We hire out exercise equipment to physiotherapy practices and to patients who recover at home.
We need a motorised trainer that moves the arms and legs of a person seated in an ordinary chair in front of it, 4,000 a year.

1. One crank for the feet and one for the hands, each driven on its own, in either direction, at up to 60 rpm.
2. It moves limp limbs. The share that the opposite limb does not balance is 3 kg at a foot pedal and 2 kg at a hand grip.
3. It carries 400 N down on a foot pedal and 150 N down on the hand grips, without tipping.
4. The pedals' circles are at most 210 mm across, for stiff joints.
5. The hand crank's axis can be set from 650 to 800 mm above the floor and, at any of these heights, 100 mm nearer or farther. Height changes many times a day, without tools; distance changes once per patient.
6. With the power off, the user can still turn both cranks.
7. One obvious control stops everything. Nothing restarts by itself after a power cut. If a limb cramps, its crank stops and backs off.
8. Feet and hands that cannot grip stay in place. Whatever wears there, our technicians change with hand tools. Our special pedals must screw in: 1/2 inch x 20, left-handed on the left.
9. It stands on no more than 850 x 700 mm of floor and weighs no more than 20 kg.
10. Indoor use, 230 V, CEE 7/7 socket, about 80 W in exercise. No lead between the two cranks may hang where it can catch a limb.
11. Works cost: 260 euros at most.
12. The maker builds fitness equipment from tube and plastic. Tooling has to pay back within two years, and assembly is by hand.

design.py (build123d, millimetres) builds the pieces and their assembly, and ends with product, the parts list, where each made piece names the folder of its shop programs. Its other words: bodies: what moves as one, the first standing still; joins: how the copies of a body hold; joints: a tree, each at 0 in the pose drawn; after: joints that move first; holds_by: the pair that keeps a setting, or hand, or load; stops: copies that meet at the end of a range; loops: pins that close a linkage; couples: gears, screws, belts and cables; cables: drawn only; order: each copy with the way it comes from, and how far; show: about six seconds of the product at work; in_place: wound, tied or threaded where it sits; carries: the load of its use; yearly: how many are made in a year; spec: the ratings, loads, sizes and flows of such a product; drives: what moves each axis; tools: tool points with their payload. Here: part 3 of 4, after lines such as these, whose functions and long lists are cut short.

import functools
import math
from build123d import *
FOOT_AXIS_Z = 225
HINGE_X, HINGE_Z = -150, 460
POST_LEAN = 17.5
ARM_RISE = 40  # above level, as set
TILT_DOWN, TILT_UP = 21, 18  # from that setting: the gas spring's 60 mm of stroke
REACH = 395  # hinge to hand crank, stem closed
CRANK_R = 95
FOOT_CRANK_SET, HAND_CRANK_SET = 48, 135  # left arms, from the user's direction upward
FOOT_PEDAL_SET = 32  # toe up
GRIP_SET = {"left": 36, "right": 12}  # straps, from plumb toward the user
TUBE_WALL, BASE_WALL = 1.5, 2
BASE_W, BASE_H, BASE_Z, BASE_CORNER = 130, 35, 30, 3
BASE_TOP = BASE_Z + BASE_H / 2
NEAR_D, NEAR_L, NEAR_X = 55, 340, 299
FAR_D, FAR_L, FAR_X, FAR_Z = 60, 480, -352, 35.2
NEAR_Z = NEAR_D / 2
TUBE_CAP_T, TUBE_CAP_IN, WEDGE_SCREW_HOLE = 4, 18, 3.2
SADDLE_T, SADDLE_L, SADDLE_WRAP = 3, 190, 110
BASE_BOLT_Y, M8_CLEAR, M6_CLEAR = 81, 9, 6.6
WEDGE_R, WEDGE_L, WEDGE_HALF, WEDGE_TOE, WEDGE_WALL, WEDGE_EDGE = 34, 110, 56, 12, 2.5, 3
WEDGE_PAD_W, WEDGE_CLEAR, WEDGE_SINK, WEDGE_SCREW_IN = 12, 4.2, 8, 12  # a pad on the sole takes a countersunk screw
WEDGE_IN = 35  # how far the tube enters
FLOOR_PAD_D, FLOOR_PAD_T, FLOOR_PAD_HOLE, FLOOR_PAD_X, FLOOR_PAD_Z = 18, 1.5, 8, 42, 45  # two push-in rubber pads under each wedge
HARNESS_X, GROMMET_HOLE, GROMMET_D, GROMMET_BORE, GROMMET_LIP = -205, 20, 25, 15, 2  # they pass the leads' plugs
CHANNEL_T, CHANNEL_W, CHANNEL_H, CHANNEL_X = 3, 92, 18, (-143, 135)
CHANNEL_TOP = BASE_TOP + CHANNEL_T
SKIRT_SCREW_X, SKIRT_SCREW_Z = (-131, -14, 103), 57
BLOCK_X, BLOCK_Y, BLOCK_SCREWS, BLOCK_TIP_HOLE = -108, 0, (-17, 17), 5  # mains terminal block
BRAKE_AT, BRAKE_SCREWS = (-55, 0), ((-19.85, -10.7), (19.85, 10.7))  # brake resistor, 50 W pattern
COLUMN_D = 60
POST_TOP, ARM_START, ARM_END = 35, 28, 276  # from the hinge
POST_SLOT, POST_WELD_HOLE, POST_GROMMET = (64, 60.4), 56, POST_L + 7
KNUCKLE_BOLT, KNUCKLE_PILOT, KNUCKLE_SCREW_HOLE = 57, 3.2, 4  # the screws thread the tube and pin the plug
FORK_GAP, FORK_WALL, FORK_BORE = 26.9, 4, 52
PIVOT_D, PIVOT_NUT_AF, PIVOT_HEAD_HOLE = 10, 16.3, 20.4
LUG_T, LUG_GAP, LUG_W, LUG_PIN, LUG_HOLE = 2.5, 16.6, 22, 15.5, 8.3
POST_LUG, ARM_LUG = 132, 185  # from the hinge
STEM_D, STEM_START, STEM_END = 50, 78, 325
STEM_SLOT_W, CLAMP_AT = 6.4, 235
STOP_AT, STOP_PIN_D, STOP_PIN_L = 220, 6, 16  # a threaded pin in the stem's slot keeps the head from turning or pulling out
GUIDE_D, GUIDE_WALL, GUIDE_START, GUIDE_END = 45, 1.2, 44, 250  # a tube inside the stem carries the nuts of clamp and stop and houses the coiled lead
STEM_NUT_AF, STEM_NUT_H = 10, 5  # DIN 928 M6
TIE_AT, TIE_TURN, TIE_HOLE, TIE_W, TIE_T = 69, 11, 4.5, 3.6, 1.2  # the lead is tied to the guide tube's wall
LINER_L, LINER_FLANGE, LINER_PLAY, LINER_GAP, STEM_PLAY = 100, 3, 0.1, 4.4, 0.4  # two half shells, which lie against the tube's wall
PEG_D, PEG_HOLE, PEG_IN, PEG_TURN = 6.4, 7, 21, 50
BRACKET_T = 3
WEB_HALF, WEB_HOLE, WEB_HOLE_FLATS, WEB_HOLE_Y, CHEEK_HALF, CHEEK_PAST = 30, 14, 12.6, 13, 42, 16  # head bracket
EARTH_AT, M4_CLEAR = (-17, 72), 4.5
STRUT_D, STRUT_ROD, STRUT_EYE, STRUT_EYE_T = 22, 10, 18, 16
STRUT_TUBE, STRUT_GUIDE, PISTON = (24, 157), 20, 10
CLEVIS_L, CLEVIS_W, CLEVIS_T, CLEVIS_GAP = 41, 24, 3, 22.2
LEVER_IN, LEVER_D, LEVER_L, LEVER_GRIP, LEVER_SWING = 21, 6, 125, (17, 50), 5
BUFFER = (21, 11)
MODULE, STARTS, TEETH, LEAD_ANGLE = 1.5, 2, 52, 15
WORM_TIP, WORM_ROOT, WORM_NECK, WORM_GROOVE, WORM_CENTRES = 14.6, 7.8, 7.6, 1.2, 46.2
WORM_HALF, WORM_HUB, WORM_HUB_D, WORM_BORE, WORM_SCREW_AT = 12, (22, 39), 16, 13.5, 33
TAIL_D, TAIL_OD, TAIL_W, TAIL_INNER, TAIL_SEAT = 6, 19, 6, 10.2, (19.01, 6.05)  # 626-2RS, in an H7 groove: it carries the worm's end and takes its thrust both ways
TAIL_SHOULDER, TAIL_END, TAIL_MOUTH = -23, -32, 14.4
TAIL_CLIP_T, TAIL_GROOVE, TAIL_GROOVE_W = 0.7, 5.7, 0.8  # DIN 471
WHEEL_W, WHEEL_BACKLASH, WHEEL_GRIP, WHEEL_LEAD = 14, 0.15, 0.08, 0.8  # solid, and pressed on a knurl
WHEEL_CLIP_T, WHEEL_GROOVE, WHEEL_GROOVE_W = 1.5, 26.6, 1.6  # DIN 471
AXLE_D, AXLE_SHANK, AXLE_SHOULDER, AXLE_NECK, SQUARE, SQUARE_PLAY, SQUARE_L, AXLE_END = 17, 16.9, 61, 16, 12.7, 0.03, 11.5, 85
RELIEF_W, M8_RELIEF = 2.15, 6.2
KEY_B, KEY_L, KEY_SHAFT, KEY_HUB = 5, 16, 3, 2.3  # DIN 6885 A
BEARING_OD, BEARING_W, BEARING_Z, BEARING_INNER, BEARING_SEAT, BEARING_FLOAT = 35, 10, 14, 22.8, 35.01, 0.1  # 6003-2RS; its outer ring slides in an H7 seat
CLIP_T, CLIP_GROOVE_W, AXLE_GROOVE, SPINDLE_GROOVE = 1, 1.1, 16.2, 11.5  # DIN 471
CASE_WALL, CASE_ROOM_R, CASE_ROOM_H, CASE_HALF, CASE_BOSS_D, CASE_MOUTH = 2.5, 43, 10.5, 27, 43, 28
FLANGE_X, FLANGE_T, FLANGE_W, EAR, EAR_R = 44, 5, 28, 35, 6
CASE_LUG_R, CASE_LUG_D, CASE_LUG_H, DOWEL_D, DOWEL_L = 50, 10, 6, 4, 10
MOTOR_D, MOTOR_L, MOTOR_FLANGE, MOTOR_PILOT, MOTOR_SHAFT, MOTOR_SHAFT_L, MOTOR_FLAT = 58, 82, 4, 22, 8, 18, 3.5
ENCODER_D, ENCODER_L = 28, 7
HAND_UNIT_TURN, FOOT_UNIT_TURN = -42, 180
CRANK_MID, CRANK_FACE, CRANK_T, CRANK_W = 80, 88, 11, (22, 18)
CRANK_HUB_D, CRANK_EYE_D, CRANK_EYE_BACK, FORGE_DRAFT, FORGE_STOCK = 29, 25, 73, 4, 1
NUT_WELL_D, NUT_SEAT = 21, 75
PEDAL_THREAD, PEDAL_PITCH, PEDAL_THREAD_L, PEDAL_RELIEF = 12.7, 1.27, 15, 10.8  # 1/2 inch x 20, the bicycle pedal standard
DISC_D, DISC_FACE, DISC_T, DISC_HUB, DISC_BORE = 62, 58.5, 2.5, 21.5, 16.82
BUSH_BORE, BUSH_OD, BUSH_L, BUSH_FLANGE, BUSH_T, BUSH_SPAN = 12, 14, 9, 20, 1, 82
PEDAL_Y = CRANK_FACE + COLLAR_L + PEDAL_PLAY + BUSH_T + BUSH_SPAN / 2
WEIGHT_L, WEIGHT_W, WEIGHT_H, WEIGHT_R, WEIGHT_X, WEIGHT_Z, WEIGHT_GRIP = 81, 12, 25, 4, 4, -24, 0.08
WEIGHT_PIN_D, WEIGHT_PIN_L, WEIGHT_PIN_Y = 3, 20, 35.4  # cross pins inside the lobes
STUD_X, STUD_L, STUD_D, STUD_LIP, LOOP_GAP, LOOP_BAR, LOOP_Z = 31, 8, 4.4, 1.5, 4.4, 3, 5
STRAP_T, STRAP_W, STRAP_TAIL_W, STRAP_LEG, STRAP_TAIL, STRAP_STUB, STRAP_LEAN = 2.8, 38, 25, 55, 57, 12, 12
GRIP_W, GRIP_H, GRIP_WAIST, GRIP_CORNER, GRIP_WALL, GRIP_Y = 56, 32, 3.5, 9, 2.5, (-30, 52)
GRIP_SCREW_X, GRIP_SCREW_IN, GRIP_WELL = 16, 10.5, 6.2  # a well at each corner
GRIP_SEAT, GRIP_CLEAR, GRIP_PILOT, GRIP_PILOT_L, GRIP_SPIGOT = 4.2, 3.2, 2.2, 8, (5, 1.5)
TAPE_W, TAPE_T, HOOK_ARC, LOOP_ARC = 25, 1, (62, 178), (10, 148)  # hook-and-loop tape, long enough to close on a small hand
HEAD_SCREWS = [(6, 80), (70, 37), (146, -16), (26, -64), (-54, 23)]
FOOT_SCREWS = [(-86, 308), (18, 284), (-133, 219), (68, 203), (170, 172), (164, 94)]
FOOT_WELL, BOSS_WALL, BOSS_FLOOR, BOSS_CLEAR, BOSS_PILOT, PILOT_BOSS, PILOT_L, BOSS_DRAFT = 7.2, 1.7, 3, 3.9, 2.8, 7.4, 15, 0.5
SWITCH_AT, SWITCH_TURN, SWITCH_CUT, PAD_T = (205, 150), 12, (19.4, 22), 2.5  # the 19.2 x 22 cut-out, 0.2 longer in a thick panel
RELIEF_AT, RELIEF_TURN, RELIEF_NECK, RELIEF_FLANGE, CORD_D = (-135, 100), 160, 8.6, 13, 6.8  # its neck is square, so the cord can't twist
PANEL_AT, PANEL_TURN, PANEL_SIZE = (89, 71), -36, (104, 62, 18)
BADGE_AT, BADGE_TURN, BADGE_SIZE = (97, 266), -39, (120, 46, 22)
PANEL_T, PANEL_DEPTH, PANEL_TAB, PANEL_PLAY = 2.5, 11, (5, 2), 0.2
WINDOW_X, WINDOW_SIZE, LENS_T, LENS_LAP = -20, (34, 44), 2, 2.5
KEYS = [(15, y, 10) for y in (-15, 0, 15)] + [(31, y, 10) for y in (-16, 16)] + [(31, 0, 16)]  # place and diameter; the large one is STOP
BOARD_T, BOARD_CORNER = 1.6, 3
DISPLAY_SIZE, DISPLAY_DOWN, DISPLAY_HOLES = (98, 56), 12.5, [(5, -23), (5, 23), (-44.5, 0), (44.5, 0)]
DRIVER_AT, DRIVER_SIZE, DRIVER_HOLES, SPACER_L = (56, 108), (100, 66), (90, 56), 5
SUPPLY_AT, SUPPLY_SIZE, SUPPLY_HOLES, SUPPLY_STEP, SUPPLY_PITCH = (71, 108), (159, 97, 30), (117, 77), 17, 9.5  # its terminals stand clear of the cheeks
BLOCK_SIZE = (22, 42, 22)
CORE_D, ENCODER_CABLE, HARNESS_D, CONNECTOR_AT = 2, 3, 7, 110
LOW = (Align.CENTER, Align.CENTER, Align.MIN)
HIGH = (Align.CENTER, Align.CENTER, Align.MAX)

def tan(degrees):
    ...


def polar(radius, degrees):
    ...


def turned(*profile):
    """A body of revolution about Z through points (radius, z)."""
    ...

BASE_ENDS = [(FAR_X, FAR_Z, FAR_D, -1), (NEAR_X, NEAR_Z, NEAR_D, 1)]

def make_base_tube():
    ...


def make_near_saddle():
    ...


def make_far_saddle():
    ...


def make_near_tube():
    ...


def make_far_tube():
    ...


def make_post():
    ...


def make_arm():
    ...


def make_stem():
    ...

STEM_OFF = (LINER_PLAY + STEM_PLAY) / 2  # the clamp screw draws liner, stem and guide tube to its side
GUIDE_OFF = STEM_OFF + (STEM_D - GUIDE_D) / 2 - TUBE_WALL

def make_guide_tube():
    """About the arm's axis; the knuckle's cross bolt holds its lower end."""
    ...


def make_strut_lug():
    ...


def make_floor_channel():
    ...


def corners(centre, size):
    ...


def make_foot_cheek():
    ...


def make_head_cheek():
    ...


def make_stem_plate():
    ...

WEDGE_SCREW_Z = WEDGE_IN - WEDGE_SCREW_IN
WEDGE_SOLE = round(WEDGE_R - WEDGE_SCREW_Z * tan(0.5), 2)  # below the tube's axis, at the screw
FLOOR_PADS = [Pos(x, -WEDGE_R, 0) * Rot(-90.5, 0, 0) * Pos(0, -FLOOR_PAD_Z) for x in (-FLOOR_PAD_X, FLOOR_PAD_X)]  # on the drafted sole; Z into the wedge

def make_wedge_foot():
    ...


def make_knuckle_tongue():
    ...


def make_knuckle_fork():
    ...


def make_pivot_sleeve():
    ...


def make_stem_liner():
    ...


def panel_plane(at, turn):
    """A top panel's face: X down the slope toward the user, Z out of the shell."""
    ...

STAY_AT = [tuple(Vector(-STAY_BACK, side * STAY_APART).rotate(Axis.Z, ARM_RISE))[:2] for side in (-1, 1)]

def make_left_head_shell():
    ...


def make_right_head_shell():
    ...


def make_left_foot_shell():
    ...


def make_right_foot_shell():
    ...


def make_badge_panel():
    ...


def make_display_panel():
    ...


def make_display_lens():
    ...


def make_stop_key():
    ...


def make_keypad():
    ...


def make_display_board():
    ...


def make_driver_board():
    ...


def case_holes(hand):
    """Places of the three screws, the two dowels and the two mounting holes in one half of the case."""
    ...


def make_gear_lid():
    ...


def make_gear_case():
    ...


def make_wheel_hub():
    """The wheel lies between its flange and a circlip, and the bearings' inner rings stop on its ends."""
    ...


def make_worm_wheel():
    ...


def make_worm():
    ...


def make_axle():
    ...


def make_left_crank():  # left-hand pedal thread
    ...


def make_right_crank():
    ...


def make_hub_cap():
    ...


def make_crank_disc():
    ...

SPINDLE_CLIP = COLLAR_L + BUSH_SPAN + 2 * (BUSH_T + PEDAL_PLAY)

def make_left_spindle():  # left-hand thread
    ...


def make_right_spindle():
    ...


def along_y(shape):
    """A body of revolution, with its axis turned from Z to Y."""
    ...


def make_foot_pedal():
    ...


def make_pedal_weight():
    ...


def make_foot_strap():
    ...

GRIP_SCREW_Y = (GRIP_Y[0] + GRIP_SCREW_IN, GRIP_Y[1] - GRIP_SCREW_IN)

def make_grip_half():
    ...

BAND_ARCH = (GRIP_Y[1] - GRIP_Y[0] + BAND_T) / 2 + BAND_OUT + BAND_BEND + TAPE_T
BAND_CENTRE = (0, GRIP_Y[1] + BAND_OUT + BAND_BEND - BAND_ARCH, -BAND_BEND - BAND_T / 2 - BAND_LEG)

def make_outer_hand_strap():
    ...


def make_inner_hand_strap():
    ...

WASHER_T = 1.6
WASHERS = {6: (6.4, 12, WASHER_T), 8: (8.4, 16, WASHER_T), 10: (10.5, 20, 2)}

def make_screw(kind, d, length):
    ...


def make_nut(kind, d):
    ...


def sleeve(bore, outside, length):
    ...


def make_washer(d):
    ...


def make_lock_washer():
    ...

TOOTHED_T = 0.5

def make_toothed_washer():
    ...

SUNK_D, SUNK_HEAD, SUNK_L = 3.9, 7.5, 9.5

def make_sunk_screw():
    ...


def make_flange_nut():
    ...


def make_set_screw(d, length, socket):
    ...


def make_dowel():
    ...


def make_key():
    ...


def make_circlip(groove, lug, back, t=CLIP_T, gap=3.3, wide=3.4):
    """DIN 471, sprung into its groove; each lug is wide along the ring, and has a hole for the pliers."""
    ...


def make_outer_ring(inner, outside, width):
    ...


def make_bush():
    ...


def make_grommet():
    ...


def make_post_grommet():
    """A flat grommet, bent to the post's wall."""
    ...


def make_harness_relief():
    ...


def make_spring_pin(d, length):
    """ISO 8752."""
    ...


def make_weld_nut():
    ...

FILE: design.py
TIED_X = GUIDE_OFF + GUIDE_WALL + (HARNESS_D - GUIDE_D) / 2 + 0.1


def make_cable_tie():
    """Round the lead, out through two holes of the guide tube and behind its wall, and closed on the lead, inside the tube."""
    back, r = GUIDE_OFF - GUIDE_D / 2, HARNESS_D / 2
    with BuildPart() as tie:
        with BuildSketch():
            with Locations(((TIED_X + r + back) / 2, 0)):
                RectangleRounded(TIED_X + r - back + 2 * TIE_T, 2 * (r + TIE_T), 1 + TIE_T)
                RectangleRounded(TIED_X + r - back, 2 * r, 1, mode=Mode.SUBTRACT)
        extrude(amount=TIE_W / 2, both=True)
        with Locations((TIED_X + r, 0)):  # its head
            Box(4.6, 6.4, 6.2, align=(Align.MIN, Align.CENTER, Align.CENTER))
    return tie.part


CONNECTOR_SIZE = (9.9, 7, 25)


def make_column_connector():
    """Plug and socket, latched together."""
    with BuildPart() as connector:
        Box(*CONNECTOR_SIZE)
        with Locations((0, CONNECTOR_SIZE[1] / 2, 2)):
            Box(3.4, 3, 12, align=(Align.CENTER, Align.MIN, Align.CENTER))
    return connector.part


def make_floor_pad():
    r, stem = FLOOR_PAD_D / 2, FLOOR_PAD_HOLE / 2
    return turned((0, WEDGE_WALL + 3), (stem - 1, WEDGE_WALL + 3), (stem + 0.7, WEDGE_WALL), (stem, WEDGE_WALL), (stem, 0), (r, 0), (r - 1, -FLOOR_PAD_T), (0, -FLOOR_PAD_T))


def make_tube_cap():
    """A ribbed plug, whose flange covers the near tube's sawn end on Z = 0."""
    r, bore = NEAR_D / 2, NEAR_D / 2 - TUBE_WALL
    core = bore - 1.2
    ribs = [point for z in (-2, -7, -12) for point in ((core, z), (bore, z), (bore, z - 1), (core, z - 3))]
    return turned((0, TUBE_CAP_T), (r - 2, TUBE_CAP_T), (r, TUBE_CAP_T - 2), (r, 0), (core, 0), *ribs, (core, -TUBE_CAP_IN), (core - 2, -TUBE_CAP_IN), (core - 2, 0), (0, 0))


def make_tape(r, arc):
    """Sewn on a hand strap and bent with it round X; r is its inner radius."""
    with BuildPart() as tape:
        with BuildSketch(Plane.YZ):
            Circle(r + TAPE_T)
            Circle(r, mode=Mode.SUBTRACT)
            Polygon((0, 0), *[polar(2 * r, -turn) for turn in (arc[1], sum(arc) / 2, arc[0])], align=None, mode=Mode.INTERSECT)
        extrude(amount=TAPE_W / 2, both=True)
    return tape.part


def make_spacer():
    return sleeve(3.2, 6, SPACER_L)


MOTOR_TAB_X, MOTOR_LEADS, MOTOR_TAB_H = -19, (-12, -5), 5
ARMATURE_R = 20


def make_motor_stator():
    """Its flange's face lies on Z = 0 and the shaft points to -Z; the encoder's cap stands on its back."""
    r, bore, cap = MOTOR_D / 2, MOTOR_SHAFT / 2 + 0.03, ENCODER_D / 2
    with BuildPart() as stator:
        with BuildSketch():
            Circle(r)
            SlotOverall(2 * (EAR + EAR_R), 2 * EAR_R, rotation=90)
            with Locations((0, -EAR), (0, EAR)):
                Circle(2.75, mode=Mode.SUBTRACT)
        extrude(amount=MOTOR_FLANGE)
        add(turned((0, -2), (MOTOR_PILOT / 2, -2), (MOTOR_PILOT / 2, 0), (r, 0), (r, MOTOR_L - 3), (r - 3, MOTOR_L), (cap, MOTOR_L), (cap - 1, MOTOR_L + ENCODER_L), (0, MOTOR_L + ENCODER_L)))
        add(turned((0, -2), (bore, -2), (bore, 9), (ARMATURE_R + 0.5, 9), (ARMATURE_R + 0.5, MOTOR_L - 7), (bore, MOTOR_L - 7), (bore, MOTOR_L + 4), (0, MOTOR_L + 4)), mode=Mode.SUBTRACT)
        with Locations(*[(MOTOR_TAB_X, y, MOTOR_L) for y in MOTOR_LEADS]):
            Box(4.8, 0.8, MOTOR_TAB_H, align=LOW)
    return stator.part


def make_motor_rotor():
    r, back = MOTOR_SHAFT / 2, MOTOR_L - 7.1
    with BuildPart() as rotor:
        add(turned((0, -MOTOR_SHAFT_L), (r - 0.5, -MOTOR_SHAFT_L), (r, 0.5 - MOTOR_SHAFT_L), (r, 9.1), (14, 9.1), (ARMATURE_R, 14), (ARMATURE_R, back - 16), (10, back - 11), (10, back), (r, back), (r, MOTOR_L + 3), (0, MOTOR_L + 3)))
        with Locations((MOTOR_FLAT, 0, -MOTOR_SHAFT_L)):
            Box(r, 2 * r, 13, align=(Align.MIN, Align.CENTER, Align.MIN), mode=Mode.SUBTRACT)
    return rotor.part


def strut_pins(tilt):
    """The strut's lower and upper pin, in the side view, with the arm raised by tilt."""
    out = COLUMN_D / 2 + LUG_PIN
    return [Vector(HINGE_X, 0, HINGE_Z) + Vector(out, 0, along).rotate(Axis.Y, lean) for along, lean in ((-POST_LUG, POST_LEAN), (ARM_LUG, 90 - ARM_RISE - tilt))]


STRUT_IN, STRUT_SET, STRUT_OUT = (round((upper - lower).length, 2) for lower, upper in map(strut_pins, (-TILT_DOWN, 0, TILT_UP)))
PISTON_AT = STRUT_TUBE[1] - STRUT_GUIDE - (STRUT_OUT - STRUT_SET)  # its upper face, as set


def make_strut_tube():
    r, (start, end), bore = STRUT_D / 2, STRUT_TUBE, STRUT_D / 2 - 2
    floor = PISTON_AT - PISTON - (STRUT_SET - STRUT_IN)
    with BuildPart() as cylinder:
        add(turned((0, 5), (STRUT_EYE_T / 2 - 0.5, 5), (STRUT_EYE_T / 2 - 0.5, start - 2), (r - 2, start - 2), (r, start), (r, end - 1.5), (r - 1.5, end), (0, end)))
        add(turned((0, floor), (bore, floor), (bore, end - STRUT_GUIDE), (STRUT_ROD / 2 + 0.03, end - STRUT_GUIDE), (STRUT_ROD / 2 + 0.03, end), (0, end)), mode=Mode.SUBTRACT)
        Cylinder(STRUT_EYE / 2, STRUT_EYE_T, rotation=(90, 0, 0))
        Cylinder(4.05, STRUT_EYE_T, rotation=(90, 0, 0), mode=Mode.SUBTRACT)
    return cylinder.part


def make_strut_rod():
    r, piston, end = STRUT_ROD / 2, STRUT_D / 2 - 2.04, STRUT_SET - CLEVIS_L
    return turned((0, PISTON_AT - PISTON), (piston, PISTON_AT - PISTON), (piston, PISTON_AT), (r, PISTON_AT), (r, end), (0, end))


def make_strut_head():
    """The release head; its pin is the origin."""
    with BuildPart() as head:
        with BuildSketch(Plane.XZ):
            Rectangle(CLEVIS_W, CLEVIS_L, align=(Align.CENTER, Align.MAX))
            Circle(CLEVIS_W / 2)
            Circle(4.05, mode=Mode.SUBTRACT)
        extrude(amount=CLEVIS_GAP / 2 + CLEVIS_T, both=True)
        fillet(head.edges().group_by(Axis.Z)[0].filter_by(Axis.X), 3)
        with Locations((0, 0, 9 - CLEVIS_L)):
            Box(CLEVIS_W, CLEVIS_GAP, 2 * CLEVIS_L, align=LOW, mode=Mode.SUBTRACT)
        for swing in (0, LEVER_SWING / 2, LEVER_SWING):  # the lever rocks in one cheek and swings in a slot of the other
            with Locations(Location((0, LEVER_PIVOT, -LEVER_IN), (-90 - swing, 0, 0))):
                Cylinder(LEVER_D / 2 + 0.05, 3 * CLEVIS_GAP, mode=Mode.SUBTRACT)
    return head.part


LEVER_PIVOT = -(CLEVIS_GAP + CLEVIS_T) / 2


def make_strut_lever():
    r, start = LEVER_D / 2, LEVER_L - LEVER_GRIP[1]
    return along_y(turned((0, -CLEVIS_T - 1), (r - 0.6, -CLEVIS_T - 1), (r, -CLEVIS_T), (r, start), (0, start)))


def make_lever_grip():
    r, start = LEVER_GRIP[0] / 2, LEVER_L - LEVER_GRIP[1]
    return along_y(turned((0, start), (r - 3, start), (r - 2.5, start + 8), (r, LEVER_L - 10), (r - 1, LEVER_L - 3), (r - 4, LEVER_L), (0, LEVER_L)))


def make_strut_buffer():
    r, bore = BUFFER[0] / 2, STRUT_ROD / 2
    return turned((bore, 0), (r - 1, 0), (r, -1), (r, 1 - BUFFER[1]), (r - 1, -BUFFER[1]), (bore, -BUFFER[1]))


SUPPLY_ENDS = {name: (SUPPLY_SIZE[0] / 2 - SUPPLY_STEP / 2, 3 - SUPPLY_SIZE[1] / 2 + (k + 0.5) * SUPPLY_PITCH, SUPPLY_SIZE[2] - 10.5) for k, name in enumerate(("L", "N", "earth", "minus", "minus 2", "plus", "plus 2"))}


def make_supply():
    length, width, high = SUPPLY_SIZE
    x, y = SUPPLY_ENDS["minus"][:2]
    with BuildPart() as supply:
        with Locations((-SUPPLY_STEP / 2, 0)):
            Box(length - SUPPLY_STEP, width, high, align=LOW)
        Box(length, width, 3, align=LOW)
        with Locations((x - 1, y)):
            Box(SUPPLY_STEP - 2, 7 * SUPPLY_PITCH + 1.5, high - 13, align=LOW)
        with Locations(*[(x, end[1], high - 13) for end in SUPPLY_ENDS.values()]):
            Cylinder(0.35 * SUPPLY_PITCH, 2.5, align=LOW)
        with Locations((-SUPPLY_STEP / 2, 0, high)):
            with GridLocations(10, 10, 13, 8):
                Cylinder(2.5, 2, mode=Mode.SUBTRACT)
        with Locations(*corners((0, 0), SUPPLY_HOLES)):
            Cylinder(1.5, 2.5, align=LOW, mode=Mode.SUBTRACT)
    return supply.part


BLOCK_FOOT, BLOCK_PITCH, BLOCK_TOP, BLOCK_ROW = 4, 7.5, 16, 7
BLOCK_ENDS = {(name, way): (way * BLOCK_ROW, k * BLOCK_PITCH, BLOCK_TOP) for k, name in ((-1, "earth"), (0, "N"), (1, "L")) for way in (-1, 1)}


def make_terminal_block():
    length, width, high = BLOCK_SIZE
    with BuildPart() as block:
        Box(length / 2, width, BLOCK_FOOT, align=LOW)
        Box(length, 3 * BLOCK_PITCH + 1.5, BLOCK_TOP, align=LOW)
        with Locations((0, BLOCK_PITCH)):  # fuse carrier
            Box(BLOCK_ROW, BLOCK_PITCH, high, align=LOW)
        with Locations(*BLOCK_ENDS.values()):
            Cylinder(1.6, 1, align=HIGH, mode=Mode.SUBTRACT)
        with Locations(*[(0, y) for y in BLOCK_SCREWS]):
            Cylinder(1.7, BLOCK_FOOT, align=LOW, mode=Mode.SUBTRACT)
    return block.part


BRAKE_SIZE, BRAKE_FOOT, BRAKE_TAG = (50, 16, 15), (10, 29.5, 2.2), 10


def make_brake_resistor():
    """Wire wound in a finned aluminium body, with a foot at two corners and a tag at each end."""
    length, width, high = BRAKE_SIZE
    with BuildPart() as resistor:
        Box(*BRAKE_SIZE, align=LOW)
        with Locations(*[(0, y, high) for y in (-4, 0, 4)]):
            Box(length, 1.6, 3, mode=Mode.SUBTRACT)
        for x, y in BRAKE_SCREWS:
            with Locations((x, math.copysign(BRAKE_FOOT[1] / 4, y))):
                Box(BRAKE_FOOT[0], BRAKE_FOOT[1] / 2, BRAKE_FOOT[2], align=LOW)
            with Locations((x, y)):
                Cylinder(1.6, BRAKE_FOOT[2], align=LOW, mode=Mode.SUBTRACT)
        with Locations((0, 0, high / 2)):
            Cylinder(1, length + 2 * BRAKE_TAG, rotation=(0, 90, 0))
    return resistor.part


RING_T, RING_L = 0.75, 17


def make_ring_terminal():
    with BuildPart() as terminal:
        with BuildSketch():
            Circle(4)
            Rectangle(8, 2.8, align=(Align.MIN, Align.CENTER))
            Circle(2.15, mode=Mode.SUBTRACT)
        extrude(amount=RING_T)
        with Locations(Location((7, 0, 2.15), (0, 90, 0))):
            Cylinder(2.15, RING_L - 7, align=LOW)
    return terminal.part


SWITCH_DEPTH, SWITCH_TAB, SWITCH_TILT = 12.5, 7.5, 10
SWITCH_TABS = [(x, y) for x in (0, 7) for y in (-5.5, 5.5)]


def make_switch_housing():
    end = SWITCH_CUT[0] / 2
    with BuildPart() as housing:
        Box(21, 24, 2, align=LOW)
        fillet(housing.edges().filter_by(Axis.Z), 1)
        Box(SWITCH_CUT[0] - 0.5, SWITCH_CUT[1] - 0.3, SWITCH_DEPTH, align=HIGH)
        with BuildSketch(Plane.XZ):  # snap wedges
            Polygon((end - 0.3, -PAD_T), (end - 0.3, -8), (end + 0.5, -PAD_T - 0.5), (end + 0.5, -PAD_T), align=None)
            mirror(about=Plane.YZ)
        extrude(amount=4.8, both=True)
        with Locations((0, 0, -4.6)):
            Box(16.9, 20.3, 10, align=LOW, mode=Mode.SUBTRACT)
        with Locations((0, 0, 1)):
            Cylinder(0.65, 21.2, rotation=(90, 0, 0), mode=Mode.SUBTRACT)
        with Locations(*[(x, y, -SWITCH_DEPTH) for x, y in SWITCH_TABS]):
            Box(0.8, 4.8, SWITCH_TAB, align=HIGH)
    return housing.part


def make_switch_rocker():
    r, rise = 8.3, 8.3 * tan(SWITCH_TILT)
    with BuildPart() as rocker:
        with BuildSketch(Plane.XZ):
            Circle(r)
            Polygon((-r, -2), (r, -2), (r, 2.3 + rise), (0, 2.3), (-r, 2.3 + rise), align=None, mode=Mode.INTERSECT)
        extrude(amount=10, both=True)
        Cylinder(0.6, 21.1, rotation=(90, 0, 0))
    return rocker.part


RELIEF_L, RELIEF_RIBS = 26, 4


def make_cord_relief():
    """Moulded on the cord; its square neck lies in the wall, from Z = 0 inward."""
    cord, flange, pitch = CORD_D / 2, RELIEF_FLANGE / 2, (RELIEF_L - 4) / RELIEF_RIBS
    ribs = [(r, 4 + (k + part) * pitch) for k in range(RELIEF_RIBS) for rib in [flange - 0.4 * (k + 1)] for r, part in ((cord + 0.8, 0), (cord + 0.8, 0.4), (rib, 0.4), (rib, 1))]
    with BuildPart() as relief:
        add(turned((0, 0), (flange, 0), (flange, 4), *ribs, (0, RELIEF_L)))
        Box(RELIEF_NECK, RELIEF_NECK, PAD_T, align=HIGH)
        with Locations((0, 0, -PAD_T)):
            Cylinder(flange, 3, align=HIGH)
        Hole(cord)
    return relief.part


MAINS_PLUG_D, MAINS_PLUG_L = 39.5, 62


def make_mains_plug():
    r = MAINS_PLUG_D / 2
    with BuildPart() as plug:
        add(turned((0, 0), (18.4, 0), (18.4, 17.5), (r, 17.5), (r, 21.5), (9, 38), (6.4, 38), (4.4, MAINS_PLUG_L), (0, MAINS_PLUG_L)))
        with Locations((0, -20.2), (0, 20.2)):  # channels for the earth clips
            Box(9, 10, 17.5, align=LOW, mode=Mode.SUBTRACT)
        with Locations((-9.5, 0), (9.5, 0)):
            Cylinder(2.4, 19, align=HIGH)
    return plug.part


# ================================================================ places

RATIO = TEETH // STARTS
SIDE = Location(Plane.XZ)  # the side view: X toward the user, Y up, Z out to the left
FLIP = Rot(0, 180, 0)
SIDES = (Location(), FLIP)  # left, right
HINGE = Pos(HINGE_X, 0, HINGE_Z)
POST, ARM = HINGE * Rot(0, POST_LEAN, 0), HINGE * Rot(0, 90 - ARM_RISE, 0)
LINER, STEM = ARM * Pos(LINER_PLAY / 2, 0, ARM_END), ARM * Pos(STEM_OFF, 0, 0)
FOOT, HEAD = Pos(0, 0, FOOT_AXIS_Z) * SIDE, Pos((STEM * Pos(0, 0, REACH)).position) * SIDE
UNITS = [FOOT * Rot(0, 0, FOOT_UNIT_TURN), HEAD * Rot(0, 0, HAND_UNIT_TURN)]
AXLES = [FOOT * Rot(0, 0, FOOT_CRANK_SET), HEAD * Rot(0, 0, HAND_CRANK_SET)]
MOTORS = [unit * Location(Plane((0, WORM_CENTRES, 0), x_dir=(0, -1, 0), z_dir=(1, 0, 0))) for unit in UNITS]
WORMS = [motor * Rot(0, 0, RATIO * turn % 360) for motor, turn in zip(MOTORS, (FOOT_CRANK_SET - FOOT_UNIT_TURN, HAND_CRANK_SET - HAND_UNIT_TURN))]
ENDS = [axle * side for axle in AXLES for side in SIDES]  # left foot, right foot, left hand, right hand
SPINDLES = [end * Pos(CRANK_R, 0, CRANK_FACE) for end in ENDS]
HUBS = [Pos((end * Pos(CRANK_R, 0, PEDAL_Y)).position) for end in ENDS]
PEDALS = [hub * Rot(0, FOOT_PEDAL_SET, 0) for hub in HUBS[:2]]
GRIPS = [HUBS[2] * Rot(0, -GRIP_SET["left"], 0) * Rot(0, 0, 180), HUBS[3] * Rot(0, -GRIP_SET["right"], 0)]
SADDLES = [Location(Plane((x, 0, z), x_dir=(0, 1, 0), z_dir=(way, 0, 0))) for x, z, d, way in BASE_ENDS]
WEDGES = [Pos(FAR_X, 0, FAR_Z) * SIDE * side * Pos(0, 0, FAR_L / 2 - WEDGE_IN) for side in SIDES]
STEM_NUT_X = GUIDE_OFF + math.sqrt((GUIDE_D / 2 - GUIDE_WALL) ** 2 - (STEM_NUT_AF / 2) ** 2)
BASE_BOLTS = [(place * Pos(y, 0, 0), d / 2) for place, (x, z, d, way) in zip(SADDLES, BASE_ENDS) for y in (-BASE_BOLT_Y, BASE_BOLT_Y)]
KNUCKLE_BOLTS = [POST * Pos(0, 0, -KNUCKLE_BOLT), ARM * Pos(0, 0, KNUCKLE_BOLT)]
LOWER_PIN, UPPER_PIN = strut_pins(0)
STRUT = Pos(LOWER_PIN) * Rot(0, math.degrees(math.atan2((UPPER_PIN - LOWER_PIN).X, (UPPER_PIN - LOWER_PIN).Z)), 0)
CLEVIS = Pos(UPPER_PIN) * Rot(STRUT.orientation)
LEVER = CLEVIS * Pos(0, LEVER_PIVOT, -LEVER_IN)
STRUT_BOLTS = [(Pos(LOWER_PIN) * SIDE, LUG_GAP / 2 + LUG_T), (Pos(UPPER_PIN) * SIDE, CLEVIS_GAP / 2 + CLEVIS_T)]
CHEEK_FACE, FORK_SEAT = CASE_HALF + BRACKET_T, FORK_GAP / 2 + FORK_WALL
PANEL = HEAD * Location(panel_plane(PANEL_AT, PANEL_TURN))
DISPLAY = PANEL * Pos(0, 0, -DISPLAY_DOWN - BOARD_T)
DRIVER = SIDE * Pos(*DRIVER_AT, CHEEK_FACE + SPACER_L)
SUPPLY = SIDE * Pos(*SUPPLY_AT, -CASE_HALF)
BLOCK, BRAKE = Pos(BLOCK_X, BLOCK_Y, CHANNEL_TOP), Pos(*BRAKE_AT, CHANNEL_TOP)
CONNECTOR = POST * Pos(0, 0, -CONNECTOR_AT)
EARTH = SIDE * Pos(*EARTH_AT, CHEEK_FACE) * Rot(0, 0, 180)
SWITCH, RELIEF = (SIDE * Location(panel_plane(at, turn - 90)) for at, turn in ((SWITCH_AT, SWITCH_TURN), (RELIEF_AT, RELIEF_TURN)))
MAINS_PLUG = Pos(-440, 250, MAINS_PLUG_D / 2) * Rot(90, 0, 0)
CASE_SCREWS, CASE_DOWELS, CASE_MOUNTS = case_holes(1)

if __name__ == "__main__":
    foot_cheek_plate, head_cheek_plate, lug, liner, wedge, washer6, washer8 = make_foot_cheek(), make_head_cheek(), make_strut_lug(), make_stem_liner(), make_wedge_foot(), make_washer(6), make_washer(8)
    case, lid, wheel, wheel_hub, worm, axle, stator, rotor = make_gear_case(), make_gear_lid(), make_worm_wheel(), make_wheel_hub(), make_worm(), make_axle(), make_motor_stator(), make_motor_rotor()
    left_crank, right_crank, left_spindle, right_spindle = make_left_crank(), make_right_crank(), make_left_spindle(), make_right_spindle()
    cap, disc, pedal, weight, foot_strap = make_hub_cap(), make_crank_disc(), make_foot_pedal(), make_pedal_weight(), make_foot_strap()
    grip, outer_strap, inner_strap = make_grip_half(), make_outer_hand_strap(), make_inner_hand_strap()
    inner_ring, outer_ring, bush, key, dowel, spacer = sleeve(AXLE_D, BEARING_INNER, BEARING_W), make_outer_ring(BEARING_INNER, BEARING_OD, BEARING_W), make_bush(), make_key(), make_dowel(), make_spacer()
    tail_inner, tail_outer, tail_clip = sleeve(TAIL_D, TAIL_INNER, TAIL_W), make_outer_ring(TAIL_INNER, TAIL_OD, TAIL_W), make_circlip(TAIL_GROOVE, 2.7, 1.3, TAIL_CLIP_T, 1.5, 2.4)
    axle_clip, spindle_clip, wheel_clip = make_circlip(AXLE_GROOVE, 3.8, 2.3), make_circlip(SPINDLE_GROOVE, 3.3, 1.8), make_circlip(WHEEL_GROOVE, 4.7, 3.2, WHEEL_CLIP_T)
    crank_nut, set_screw = make_flange_nut(), make_set_screw(4, 4, 1.5)
    far_bolt, near_bolt, knuckle_bolt = make_screw("ISO7380", 8, 75), make_screw("ISO7380", 8, 70), make_screw("ISO7380", 6, 70)
    case_screw, motor_screw, mount_screw = make_screw("ISO4762", 4, 12), make_screw("ISO4762", 5, 10), make_screw("ISO4762", 6, 12)
    shell_screw, knuckle_screw, panel_screw = (make_screw("TAPPING", d, length) for d, length in ((3.5, 16), (3.9, 9.5), (2.9, 9.5)))
    short_screw, pan_screw, board_screw = (make_screw("ISO7045", 3, length) for length in (5, 8, 10))
    wedge_screw, floor_pad, tube_cap, weight_pin = make_sunk_screw(), make_floor_pad(), make_tube_cap(), make_spring_pin(WEIGHT_PIN_D, WEIGHT_PIN_L)
    hook_tape, loop_tape = make_tape(BAND_ARCH - 2 * TAPE_T, HOOK_ARC), make_tape(BAND_ARCH - TAPE_T, LOOP_ARC)
    dome_nut6, dome_nut8, lock_nut = make_nut("DIN1587", 6), make_nut("DIN1587", 8), make_nut("ISO10511", 8)
    assembly = Compound(children=[
        Pos(0, 0, BASE_Z) * make_base_tube(),  # Base tube-1
        SADDLES[0] * make_far_saddle(),  # Far saddle-1
        SADDLES[1] * make_near_saddle(),  # Near saddle-1
        Pos(FAR_X, 0, FAR_Z) * SIDE * make_far_tube(),  # Far tube-1
        Pos(NEAR_X, 0, NEAR_Z) * SIDE * make_near_tube(),  # Near tube-1
        *[place * wedge for place in WEDGES],  # Wedge foot
        *[place * Pos(0, (WEDGE_SINK - SUNK_HEAD) / 2 - WEDGE_SOLE, WEDGE_SCREW_Z) * Rot(90, 0, 0) * wedge_screw for place in WEDGES],  # Wedge screw
        *[place * at * floor_pad for place in WEDGES for at in FLOOR_PADS],  # Floor pad
        *[Pos(NEAR_X, 0, NEAR_Z) * SIDE * side * Pos(0, 0, NEAR_L / 2) * tube_cap for side in SIDES],  # Tube cap
        *[place * Pos(0, 0, r + WASHER_T) * far_bolt for place, r in BASE_BOLTS[:2]],  # Far bolt
        *[place * Pos(0, 0, r + WASHER_T) * near_bolt for place, r in BASE_BOLTS[2:]],  # Near bolt
        *[place * side * Pos(0, 0, r + more) * washer8 for side, more in zip(SIDES, (0, SADDLE_T)) for place, r in BASE_BOLTS],  # Base washer
        *[place * FLIP * Pos(0, 0, r + SADDLE_T + WASHER_T) * dome_nut8 for place, r in BASE_BOLTS],  # Base nut
        Pos(0, 0, BASE_TOP) * make_floor_channel(),  # Floor channel-1
        *[SIDE * Pos(0, 0, z) * foot_cheek_plate for z in (CASE_HALF, -CHEEK_FACE)],  # Foot cheek
        Pos(HARNESS_X, 0, BASE_TOP) * make_grommet(),  # Base grommet-1
        POST * make_post(),  # Post-1
        POST * Pos(0, 0, -POST_GROMMET) * make_post_grommet(),  # Post grommet-1
        CONNECTOR * make_column_connector(),  # Column connector-1
        ARM * make_arm(),  # Arm-1
        *[link * Pos(COLUMN_D / 2, 0, z) * Rot(0, 90, 0) * lug for link, z in ((POST, -POST_LUG), (ARM, ARM_LUG))],  # Strut lug
        POST * make_knuckle_tongue(),  # Knuckle tongue-1
        ARM * make_knuckle_fork(),  # Knuckle fork-1
        HINGE * SIDE * make_pivot_sleeve(),  # Pivot sleeve-1
        HINGE * SIDE * FLIP * Pos(0, 0, FORK_SEAT) * make_washer(PIVOT_D),  # Pivot washer-1
        HINGE * SIDE * FLIP * Pos(0, 0, FORK_SEAT + WASHERS[PIVOT_D][2]) * make_screw("ISO4762", PIVOT_D, 50),  # Pivot bolt-1
        ARM * SIDE * Pos(0, 0, FORK_SEAT) * Rot(0, 0, 90) * make_nut("ISO10511", PIVOT_D),  # Pivot nut-1
        *[place * SIDE * FLIP * Pos(0, 0, COLUMN_D / 2 + WASHER_T) * make_lock_washer() for place in KNUCKLE_BOLTS],  # Lock washer
        *[place * SIDE * FLIP * Pos(0, 0, COLUMN_D / 2 + 2 * WASHER_T) * knuckle_bolt for place in KNUCKLE_BOLTS],  # Knuckle bolt
        *[place * SIDE * side * Pos(0, 0, COLUMN_D / 2) * washer6 for place in KNUCKLE_BOLTS for side in SIDES],  # Knuckle washer
        *[place * SIDE * Pos(0, 0, COLUMN_D / 2 + WASHER_T) * dome_nut6 for place in KNUCKLE_BOLTS],  # Knuckle nut
        *[place * Rot(0, turn, 0) * Pos(0, 0, COLUMN_D / 2) * knuckle_screw for place in KNUCKLE_BOLTS for turn in (90, -90)],  # Knuckle screw
        STRUT * make_strut_tube(),  # Strut tube-1
        STRUT * make_strut_rod(),  # Strut rod-1
        CLEVIS * make_strut_head(),  # Strut head-1
        CLEVIS * Pos(0, 0, -CLEVIS_L) * make_strut_buffer(),  # Strut buffer-1
        LEVER * make_strut_lever(),  # Strut lever-1
        LEVER * make_lever_grip(),  # Strut lever grip-1
        STRUT_BOLTS[0][0] * FLIP * Pos(0, 0, STRUT_BOLTS[0][1]) * make_screw("ISO4762", 8, 35),  # Lower strut bolt-1
        STRUT_BOLTS[1][0] * FLIP * Pos(0, 0, STRUT_BOLTS[1][1]) * make_screw("ISO4762", 8, 40),  # Upper strut bolt-1
        *[place * Pos(0, 0, half) * washer8 for place, half in STRUT_BOLTS],  # Strut washer
        *[place * Pos(0, 0, half + WASHER_T) * lock_nut for place, half in STRUT_BOLTS],  # Strut nut
        *[LINER * Rot(0, 0, PEG_TURN + turn) * liner for turn in (0, 180)],  # Stem liner
        STEM * make_stem(),  # Stem-1
        ARM * make_guide_tube(),  # Guide tube-1
        *[ARM * Pos(STEM_NUT_X, 0, z) * Rot(0, 90, 0) * make_weld_nut() for z in (CLAMP_AT, STOP_AT)],  # Stem nut
        ARM * Pos(0, 0, TIE_AT) * make_cable_tie(),  # Lead tie-1
        ARM * Pos(COLUMN_D / 2, 0, STOP_AT) * Rot(0, 90, 0) * make_set_screw(STOP_PIN_D, STOP_PIN_L, 3.5),  # Stop pin-1
        ARM * Pos(COLUMN_D / 2, 0, CLAMP_AT) * Rot(0, 90, 0) * make_screw("ISO7380", 6, 16),  # Clamp screw-1
        STEM * Pos(0, 0, STEM_END) * make_stem_plate(),  # Stem plate-1
        *[STEM * Pos(0, 0, STEM_END) * SIDE * Pos(0, 0, z) * head_cheek_plate for z in (CASE_HALF, -CHEEK_FACE)],  # Head cheek
        STEM * Pos(0, WEB_HOLE_Y, STEM_END + BRACKET_T) * make_harness_relief(),  # Harness relief-1
        *[unit * Rot(180, 0, 0) * case for unit in UNITS],  # Gear case
        *[unit * lid for unit in UNITS],  # Gear lid
        *[unit * Pos(*at, -DOWEL_L / 2) * dowel for unit in UNITS for at in CASE_DOWELS],  # Case dowel
        *[unit * Pos(*at, CASE_LUG_H) * case_screw for unit in UNITS for at in CASE_SCREWS],  # Case screw
        *[unit * side * Pos(*at, CHEEK_FACE) * mount_screw for unit in UNITS for side in SIDES for at in CASE_MOUNTS],  # Mount screw
        *[motor * Pos(0, 0, FLANGE_X) * stator for motor in MOTORS],  # Motor stator
        *[motor * Pos(0, y, FLANGE_X + MOTOR_FLANGE) * motor_screw for motor in MOTORS for y in (-EAR, EAR)],  # Motor screw
        *[place * Pos(0, 0, FLANGE_X) * rotor for place in WORMS],  # Motor rotor
        *[place * worm for place in WORMS],  # Worm
        *[place * Pos(MOTOR_FLAT + 4, 0, WORM_SCREW_AT) * Rot(0, 90, 0) * set_screw for place in WORMS],  # Worm screw
        *[place * Pos(0, 0, TAIL_SHOULDER - TAIL_W) * tail_inner for place in WORMS],  # Worm bearing inner ring
        *[motor * Pos(0, 0, TAIL_SHOULDER - TAIL_W) * tail_outer for motor in MOTORS],  # Worm bearing outer ring
        *[place * Pos(0, 0, TAIL_SHOULDER - TAIL_W - TAIL_CLIP_T) * tail_clip for place in WORMS],  # Worm circlip
        *[place * axle for place in AXLES],  # Axle
        *[place * Pos(AXLE_D / 2 - KEY_SHAFT, 0, 0) * Rot(0, 90, 0) * key for place in AXLES],  # Wheel key
        *[place * wheel for place in AXLES],  # Worm wheel

        *[place * wheel_hub for place in AXLES],  # Wheel hub
        *[place * Pos(0, 0, WHEEL_W / 2) * wheel_clip for place in AXLES],  # Wheel circlip
        *[end * Pos(0, 0, BEARING_Z) * inner_ring for end in ENDS],  # Bearing inner ring
        *[end * Pos(0, 0, BEARING_Z) * outer_ring for end in ENDS],  # Bearing outer ring
        *[end * Pos(0, 0, BEARING_Z + BEARING_W) * axle_clip for end in ENDS],  # Axle circlip
        *[end * Pos(0, 0, DISC_FACE) * disc for end in ENDS[:2]],  # Crank disc
        *[end * Pos(0, 0, CRANK_MID) * left_crank for end in ENDS[0::2]],  # Left crank
        *[end * Pos(0, 0, CRANK_MID) * right_crank for end in ENDS[1::2]],  # Right crank
        *[end * Pos(0, 0, NUT_SEAT) * crank_nut for end in ENDS],  # Crank nut
        *[end * Pos(0, 0, CRANK_FACE) * cap for end in ENDS],  # Hub cap
        *[place * left_spindle for place in SPINDLES[0::2]],  # Left spindle
        *[place * right_spindle for place in SPINDLES[1::2]],  # Right spindle
        *[place * Pos(0, 0, SPINDLE_CLIP) * spindle_clip for place in SPINDLES],  # Spindle circlip
        *[end * Pos(CRANK_R, 0, PEDAL_Y) * side * Pos(0, 0, BUSH_SPAN / 2) * bush for end in ENDS for side in SIDES],  # Pedal bush
        *[place * pedal for place in PEDALS],  # Foot pedal
        *[place * Pos(WEIGHT_X, 0, WEIGHT_Z) * SIDE * weight for place in PEDALS],  # Pedal weight
        *[place * Pos(WEIGHT_X + WEIGHT_PIN_L / 2, y, WEIGHT_Z) * Rot(0, 90, 0) * weight_pin for place in PEDALS for y in (-WEIGHT_PIN_Y, WEIGHT_PIN_Y)],  # Weight pin
        *[place * Pos(STUD_X, 0, 0) * Rot(0, -STRAP_LEAN, 0) * Rot(0, 0, turn) * foot_strap for place, turn in zip(PEDALS, (0, 180))],  # Foot strap
        *[place * side * grip for place in GRIPS for side in SIDES],  # Grip half
        *[place * side * Pos(GRIP_SCREW_X, y, GRIP_SEAT) * panel_screw for place in GRIPS for side in SIDES for y in GRIP_SCREW_Y],  # Grip screw
        *[place * Pos(0, GRIP_Y[1], 0) * outer_strap for place in GRIPS],  # Outer hand strap
        *[place * Pos(0, GRIP_Y[0], 0) * Rot(0, 0, 180) * inner_strap for place in GRIPS],  # Inner hand strap
        *[place * Pos(BAND_CENTRE) * hook_tape for place in GRIPS],  # Hook tape
        *[place * Pos(BAND_CENTRE) * loop_tape for place in GRIPS],  # Loop tape
        SIDE * make_left_foot_shell(),  # Left foot shell-1
        SIDE * make_right_foot_shell(),  # Right foot shell-1
        SIDE * Location(panel_plane(BADGE_AT, BADGE_TURN)) * make_badge_panel(),  # Badge panel-1
        HEAD * make_left_head_shell(),  # Left head shell-1
        HEAD * make_right_head_shell(),  # Right head shell-1
        *[place * Pos(*at, BOSS_FLOOR) * shell_screw for place, screws in ((SIDE, FOOT_SCREWS), (HEAD, HEAD_SCREWS)) for at in screws],  # Shell screw
        *[Pos(x, 0, SKIRT_SCREW_Z) * SIDE * side * Pos(0, 0, CHANNEL_W / 2 + BOSS_FLOOR) * pan_screw for side in SIDES for x in SKIRT_SCREW_X],  # Skirt screw
        *[HEAD * Pos(*at) * side * Pos(0, 0, CHEEK_FACE + BOSS_FLOOR) * pan_screw for side in SIDES for at in STAY_AT],  # Stay screw
        PANEL * make_display_panel(),  # Display panel-1
        PANEL * Pos(WINDOW_X, 0, -PANEL_T) * make_display_lens(),  # Display lens-1
        PANEL * Pos(0, 0, -PANEL_T) * make_keypad(),  # Keypad-1
        PANEL * Pos(*KEYS[-1][:2], -PANEL_T) * make_stop_key(),  # Stop key-1
        DISPLAY * make_display_board(),  # Display board-1
        *[DISPLAY * Pos(*at) * FLIP * panel_screw for at in DISPLAY_HOLES],  # Panel screw
        DRIVER * make_driver_board(),  # Driver board-1
        *[DRIVER * Pos(*at, -SPACER_L) * spacer for at in corners((0, 0), DRIVER_HOLES)],  # Board spacer
        *[DRIVER * Pos(*at, BOARD_T) * board_screw for at in corners((0, 0), DRIVER_HOLES)],  # Board screw
        SUPPLY * make_supply(),  # Power supply-1
        *[SUPPLY * Pos(*at, -BRACKET_T) * FLIP * short_screw for at in corners((0, 0), SUPPLY_HOLES)],  # Supply screw
        BLOCK * make_terminal_block(),  # Terminal block-1
        *[BLOCK * Pos(0, y, BLOCK_FOOT) * pan_screw for y in BLOCK_SCREWS],  # Block screw
        BRAKE * make_brake_resistor(),  # Brake resistor-1
        *[BRAKE * Pos(*at, BRAKE_FOOT[2]) * pan_screw for at in BRAKE_SCREWS],  # Resistor screw
        EARTH * make_toothed_washer(),  # Earth washer-1
        EARTH * Pos(0, 0, TOOTHED_T) * make_ring_terminal(),  # Earth terminal-1
        EARTH * Pos(0, 0, TOOTHED_T + RING_T) * make_screw("ISO7045", 4, 10),  # Earth screw-1
        EARTH * Pos(0, 0, -BRACKET_T) * FLIP * make_nut("ISO10511", 4),  # Earth nut-1
        SWITCH * make_switch_housing(),  # Mains switch-1
        SWITCH * Pos(0, 0, 1) * Rot(0, -SWITCH_TILT, 0) * make_switch_rocker(),  # Switch rocker-1
        RELIEF * make_cord_relief(),  # Cord relief-1
        MAINS_PLUG * make_mains_plug(),  # Mains plug-1
    ])


# ================================================================ product


def spot(place, x=0, y=0, z=0):
    return [round(v, 3) for v in (place * Pos(x, y, z)).position]


def way(place, x=0, y=0, z=1):
    return [round(v, 6) for v in ((place * Pos(x, y, z)).position - place.position).normalized()]


def copies(name, *numbers):
    return [f"{name}-{n}" for n in numbers]


def nth(k, **counts):
    """The copies that belong to the k-th of several like groups, given how many each group has."""
    return [f"{name.replace('_', ' ')}-{k * count + n + 1}" for name, count in counts.items() for n in range(count)]


def made(material, finish, **more):
    return {"material": material, "finish": finish, **more}


def bought(name, finish="zinc steel", **more):
    return {"bought": name, "finish": finish, **more}


def thread(male, d, pitch, start, end):
    return {"male": male, "d": d, "pitch": pitch, "from": list(start), "to": list(end)}


def hinge(name, on, place, axis=(0, 0, 1), **more):
    return {"name": name, "type": "hinge", "on": on, "moves": name, "at": spot(place), "axis": way(place, *axis), **more}


def put(names, place, direction, travel, **more):
    return {"put": [names] if isinstance(names, str) else names, "from": way(place, *direction), "travel": travel, **more}


def cable(d, colour, *points):
    """points: body, the frame that the next two are given in, place, and direction at an end."""
    return {"d": d, "finish": colour, "through": [[body, spot(place, *at), *[way(place, *toward) for toward in more]] for body, place, at, *more in points]}


def socket(body, place, plug, z, sign=-1, pin=0):
    """A cable's end in a board's socket: it runs into the socket, or out of it (sign 1)."""
    x, y, turn = plug
    return body, place * Pos(x, y, z) * Rot(0, 0, turn), (-7, pin, 0), (sign, 0, 0)


WORLD, UP, DOWN = Location(), (0, 0, 1), (0, 0, -1)
STEEL, WHITE, LILAC, BLACK = "mild steel S235", "#f1eeea paint", "#d9cfe6 plastic", "black plastic"
MOTOR = "brushed permanent-magnet DC motor 58 x 82, 24 V 32 W, 1600 rpm, 0.19 N m, 1.9 A, ball bearings, with two-channel Hall encoder, suppressor and thermal cut-out"
GAS_SPRING = "lockable gas spring 10/22, stroke 60, rigid locking in compression to 2600 N, release head with side lever, 300 N"
ROCKER = "illuminated mains rocker switch, 2-pole, 6 A 250 V, for a 19.2 x 22 cut-out"
CORD = "mains cord 3 x 0.75 mm2, 1.5 m, 10 A, with moulded CEE 7/7 plug and moulded strain relief"
EYE = [(CRANK_R, 0, z - CRANK_MID) for z in (CRANK_FACE, CRANK_EYE_BACK)]
PEDAL_END = [(0, 0, -RELIEF_W), (0, 0, -PEDAL_THREAD_L)]

MADE = {
    **{name: made(STEEL, WHITE) for name in ("Base tube", "Far saddle", "Near saddle", "Far tube", "Near tube", "Floor channel", "Foot cheek", "Post", "Arm", "Strut lug", "Stem", "Stem plate", "Head cheek")},
    **{name: made("ABS", LILAC) for name in ("Left head shell", "Right head shell", "Display panel", "Crank disc")},
    **{name: made("ABS V0", LILAC) for name in ("Left foot shell", "Right foot shell", "Badge panel")},
    **{name: made("PA6-GF30", BLACK) for name in ("Knuckle tongue", "Knuckle fork")},
    **{name: made("PP", BLACK) for name in ("Wedge foot", "Hub cap", "Foot pedal")},
    **{name: made("TPE", "black rubber") for name in ("Foot strap", "Outer hand strap", "Inner hand strap")},
    **{name: made("aluminium A380", "aluminium") for name in ("Gear case", "Gear lid")},
    **{name: made(STEEL, "zinc steel") for name in ("Pivot sleeve", "Guide tube", "Pedal weight")},
    "Axle": made("steel C45", "blackened steel"),
    "Worm": made("steel C45", "bright steel"),
    "Wheel hub": made("free-cutting steel 11SMnPb30", "bright steel"),
    **{name: made("FR4", "green plastic") for name in ("Display board", "Driver board")},
    **{f"{side} crank": made("steel C45", "black paint", threads=[thread(False, PEDAL_THREAD, PEDAL_PITCH, *EYE)]) for side in ("Left", "Right")},
    **{f"{side} spindle": made("steel C45", "blackened steel", threads=[thread(True, PEDAL_THREAD, PEDAL_PITCH, *PEDAL_END)]) for side in ("Left", "Right")},
    "Stem liner": made("acetal (POM)", BLACK),
    "Worm wheel": made("acetal (POM)", "white plastic"),
    "Grip half": made("ABS", BLACK),
    "Display lens": made("acrylic", "clear"),
    "Keypad": made("silicone", "grey rubber"),
    "Stop key": made("silicone", "red rubber"),
}
BOUGHT = {
    "Far bolt": bought("ISO7380 M8x75"), "Near bolt": bought("ISO7380 M8x70"), "Base washer": bought("ISO7089 M8"), "Base nut": bought("DIN1587 M8"),
    "Pivot bolt": bought("ISO4762 M10x50"), "Pivot washer": bought("ISO7089 M10"), "Pivot nut": bought("ISO10511 M10"), "Clamp screw": bought("ISO7380 M6x16"),
    "Knuckle bolt": bought("ISO7380 M6x70"), "Knuckle washer": bought("ISO7089 M6"), "Knuckle nut": bought("DIN1587 M6"), "Knuckle screw": bought("TAPPING 3.9x9.5"),
    "Lower strut bolt": bought("ISO4762 M8x35"), "Upper strut bolt": bought("ISO4762 M8x40"), "Strut washer": bought("ISO7089 M8"), "Strut nut": bought("ISO10511 M8"),
    # the case, mount, motor and worm screws, the stop pin and the crank nuts (10 N m) take medium threadlocker; it would crack ABS, so the stay, skirt and board screws have a nylon patch
    "Case dowel": bought("ISO2338 4x10", "bright steel"), "Case screw": bought("ISO4762 M4x12"), "Mount screw": bought("ISO4762 M6x12"), "Motor screw": bought("ISO4762 M5x10"),
    "Worm screw": bought("ISO4026 M4x4", "blackened steel"),
    "Bearing inner ring": bought("BEARING 6003", "bright steel"), "Bearing outer ring": bought("BEARING 6003", "bright steel"),
    "Worm bearing inner ring": bought("BEARING 626", "bright steel"), "Worm bearing outer ring": bought("BEARING 626", "bright steel"),
    "Shell screw": bought("TAPPING 3.5x16"), "Skirt screw": bought("ISO7045 M3x8"), "Stay screw": bought("ISO7045 M3x8"), "Panel screw": bought("TAPPING 2.9x9.5"),
    "Grip screw": bought("TAPPING 2.9x9.5"), "Resistor screw": bought("ISO7045 M3x8"),
    "Board screw": bought("ISO7045 M3x10"), "Block screw": bought("ISO7045 M3x8"), "Earth screw": bought("ISO7045 M4x10"), "Earth nut": bought("ISO10511 M4"),
    "Supply screw": bought("ISO7045 M3x5"),  # no screw may enter the supply deeper than 2
    "Earth washer": bought("toothed lock washer DIN 6797 A, M4, pressed flat", material="spring steel", grams=0.1),
    "Wedge screw": bought("countersunk tapping screw DIN 7982 ST3.9 x 9.5", material="steel", grams=0.8, threads=[thread(True, SUNK_D, -1.3, (0, 0, -2), (0, 0, -SUNK_L))]),
    "Weight pin": bought("slotted spring pin ISO 8752 3 x 20, heavy duty, 6.32 kN", "blackened steel", material="spring steel", grams=0.66, flexible=True),
    "Stop pin": bought("ISO4026 M6x16", "blackened steel"),
    "Stem nut": bought("square weld nut DIN 928 M6", material="steel", grams=3.2, threads=[thread(False, 6, 1, (0, 0, 0), (0, 0, -STEM_NUT_H))]),
    "Floor pad": bought("push-in rubber bumper 18 x 1.5, for an 8 mm hole in a 2.5 mm panel", "black rubber", material="rubber", grams=0.7),
    "Tube cap": bought("ribbed push-in end cap for a round tube 55 x 1.5", BLACK, material="PP", grams=14),
    "Lead tie": bought("cable tie 3.6 x 140, nylon, 180 N", "white plastic", material="pa66", grams=0.71, flexible=True),
    "Column connector": bought("wire-to-wire connector, 6 poles, 3 mm pitch, 8.5 A, keyed and latched: plug and socket", BLACK, material="pa66", grams=3),
    "Brake resistor": bought("aluminium-housed wirewound resistor, 18 ohm, 50 W", "aluminium", material="aluminium", grams=32),
    **{f"{half} tape": bought(f"sew-on {half.lower()} tape, 25 mm wide", "black fabric", material="fabric", grams=1) for half in ("Hook", "Loop")},
    "Strut tube": bought(GAS_SPRING, "black paint", material="steel", grams=150),
    "Strut rod": bought(GAS_SPRING, "chrome", material="steel", grams=95),
    "Strut head": bought(GAS_SPRING, "brass", material="steel, yellow zinc plated", grams=80),
    "Strut buffer": bought(GAS_SPRING, "black rubber", material="rubber", grams=4),
    "Strut lever": bought(GAS_SPRING, material="steel", grams=25),
    "Strut lever grip": bought(GAS_SPRING, BLACK, material="pvc", grams=9),
    "Motor stator": bought(MOTOR, material="steel, ferrite", grams=540),
    "Motor rotor": bought(MOTOR, "copper", material="steel, copper", grams=330),
    "Wheel key": bought("parallel key DIN6885 A 5 x 5 x 16, steel C45", "bright steel", material="steel C45", grams=2.9),
    "Axle circlip": bought("shaft circlip DIN 471 17 x 1, groove 16.2 x 1.1", "blackened steel", material="spring steel", grams=0.8),
    "Wheel circlip": bought("shaft circlip DIN 471 28 x 1.5, groove 26.6 x 1.6", "blackened steel", material="spring steel", grams=2.9),
    "Worm circlip": bought("shaft circlip DIN 471 6 x 0.7, groove 5.7 x 0.8", "blackened steel", material="spring steel", grams=0.14),
    "Spindle circlip": bought("shaft circlip DIN 471 12 x 1, groove 11.5 x 1.1", "blackened steel", material="spring steel", grams=0.5),
    "Lock washer": bought("spring lock washer M6, DIN 127 B, 6.1 x 11.8 x 1.6", material="spring steel", grams=0.86),
    "Crank nut": bought("serrated flange nut M8, class 8, zinc plated, DIN 6923", material="steel, class 8", grams=7.9, threads=[thread(False, 8, 1.25, (0, 0, 0), (0, 0, 8))]),
    "Pedal bush": bought("flanged plain bush 12 x 14 x 9, flange 20, plastic", "dark grey plastic", material="filled pa6 with solid lubricant", grams=0.8),
    "Base grommet": bought("rubber grommet for a 20 mm hole, 20 x 15, 2 mm panel", "black rubber", material="rubber", grams=1.8, flexible=True),
    "Post grommet": bought("rubber grommet 20 x 15 for a 1.5 mm wall, as it lies in a tube", "black rubber", material="rubber", grams=1.7, flexible=True),
    "Harness relief": bought("strain relief bushing for panels to 3.2 mm, round cord 7, hole 14 with flats 12.6", BLACK, material="pa6", grams=2.2),
    "Board spacer": bought("round spacer M3 x 5, bore 3.2, outside 6, nylon", "white plastic", material="pa6", grams=0.1),
    "Power supply": bought("compact enclosed power supply 24 V 200 W, 8.8 A, 159 x 97 x 30", "aluminium", material="aluminium", grams=480, threads=[thread(False, 3, 0.5, (*at, 0), (*at, 2.5)) for at in corners((0, 0), SUPPLY_HOLES)]),
    "Terminal block": bought("fused mains terminal block, 3 poles, 250 V, with fuse T3.15A 5 x 20", "white plastic", material="pa66", grams=18),
    "Earth terminal": bought("insulated earth ring terminal for an M4 stud, 1.5 mm2", "tin", material="copper, tinned", grams=0.6),
    "Mains switch": bought(ROCKER, BLACK, material="pa66", grams=5.2),
    "Switch rocker": bought(ROCKER, "#e8501e plastic", material="pc", grams=1.8),
    "Cord relief": bought(CORD, BLACK, material="pvc", grams=3),
    "Mains plug": bought(CORD, BLACK, material="pvc", grams=137),
}


def crank_body(k):
    return nth(k, Axle=1, Wheel_key=1, Worm_wheel=1, Wheel_hub=1, Wheel_circlip=1, Bearing_inner_ring=2, Axle_circlip=2, Left_crank=1, Right_crank=1, Crank_nut=2, Hub_cap=2, Left_spindle=1, Right_spindle=1, Spindle_circlip=2)


def rotor_body(k):
    return nth(k, Motor_rotor=1, Worm=1, Worm_screw=1, Worm_bearing_inner_ring=1, Worm_circlip=1)
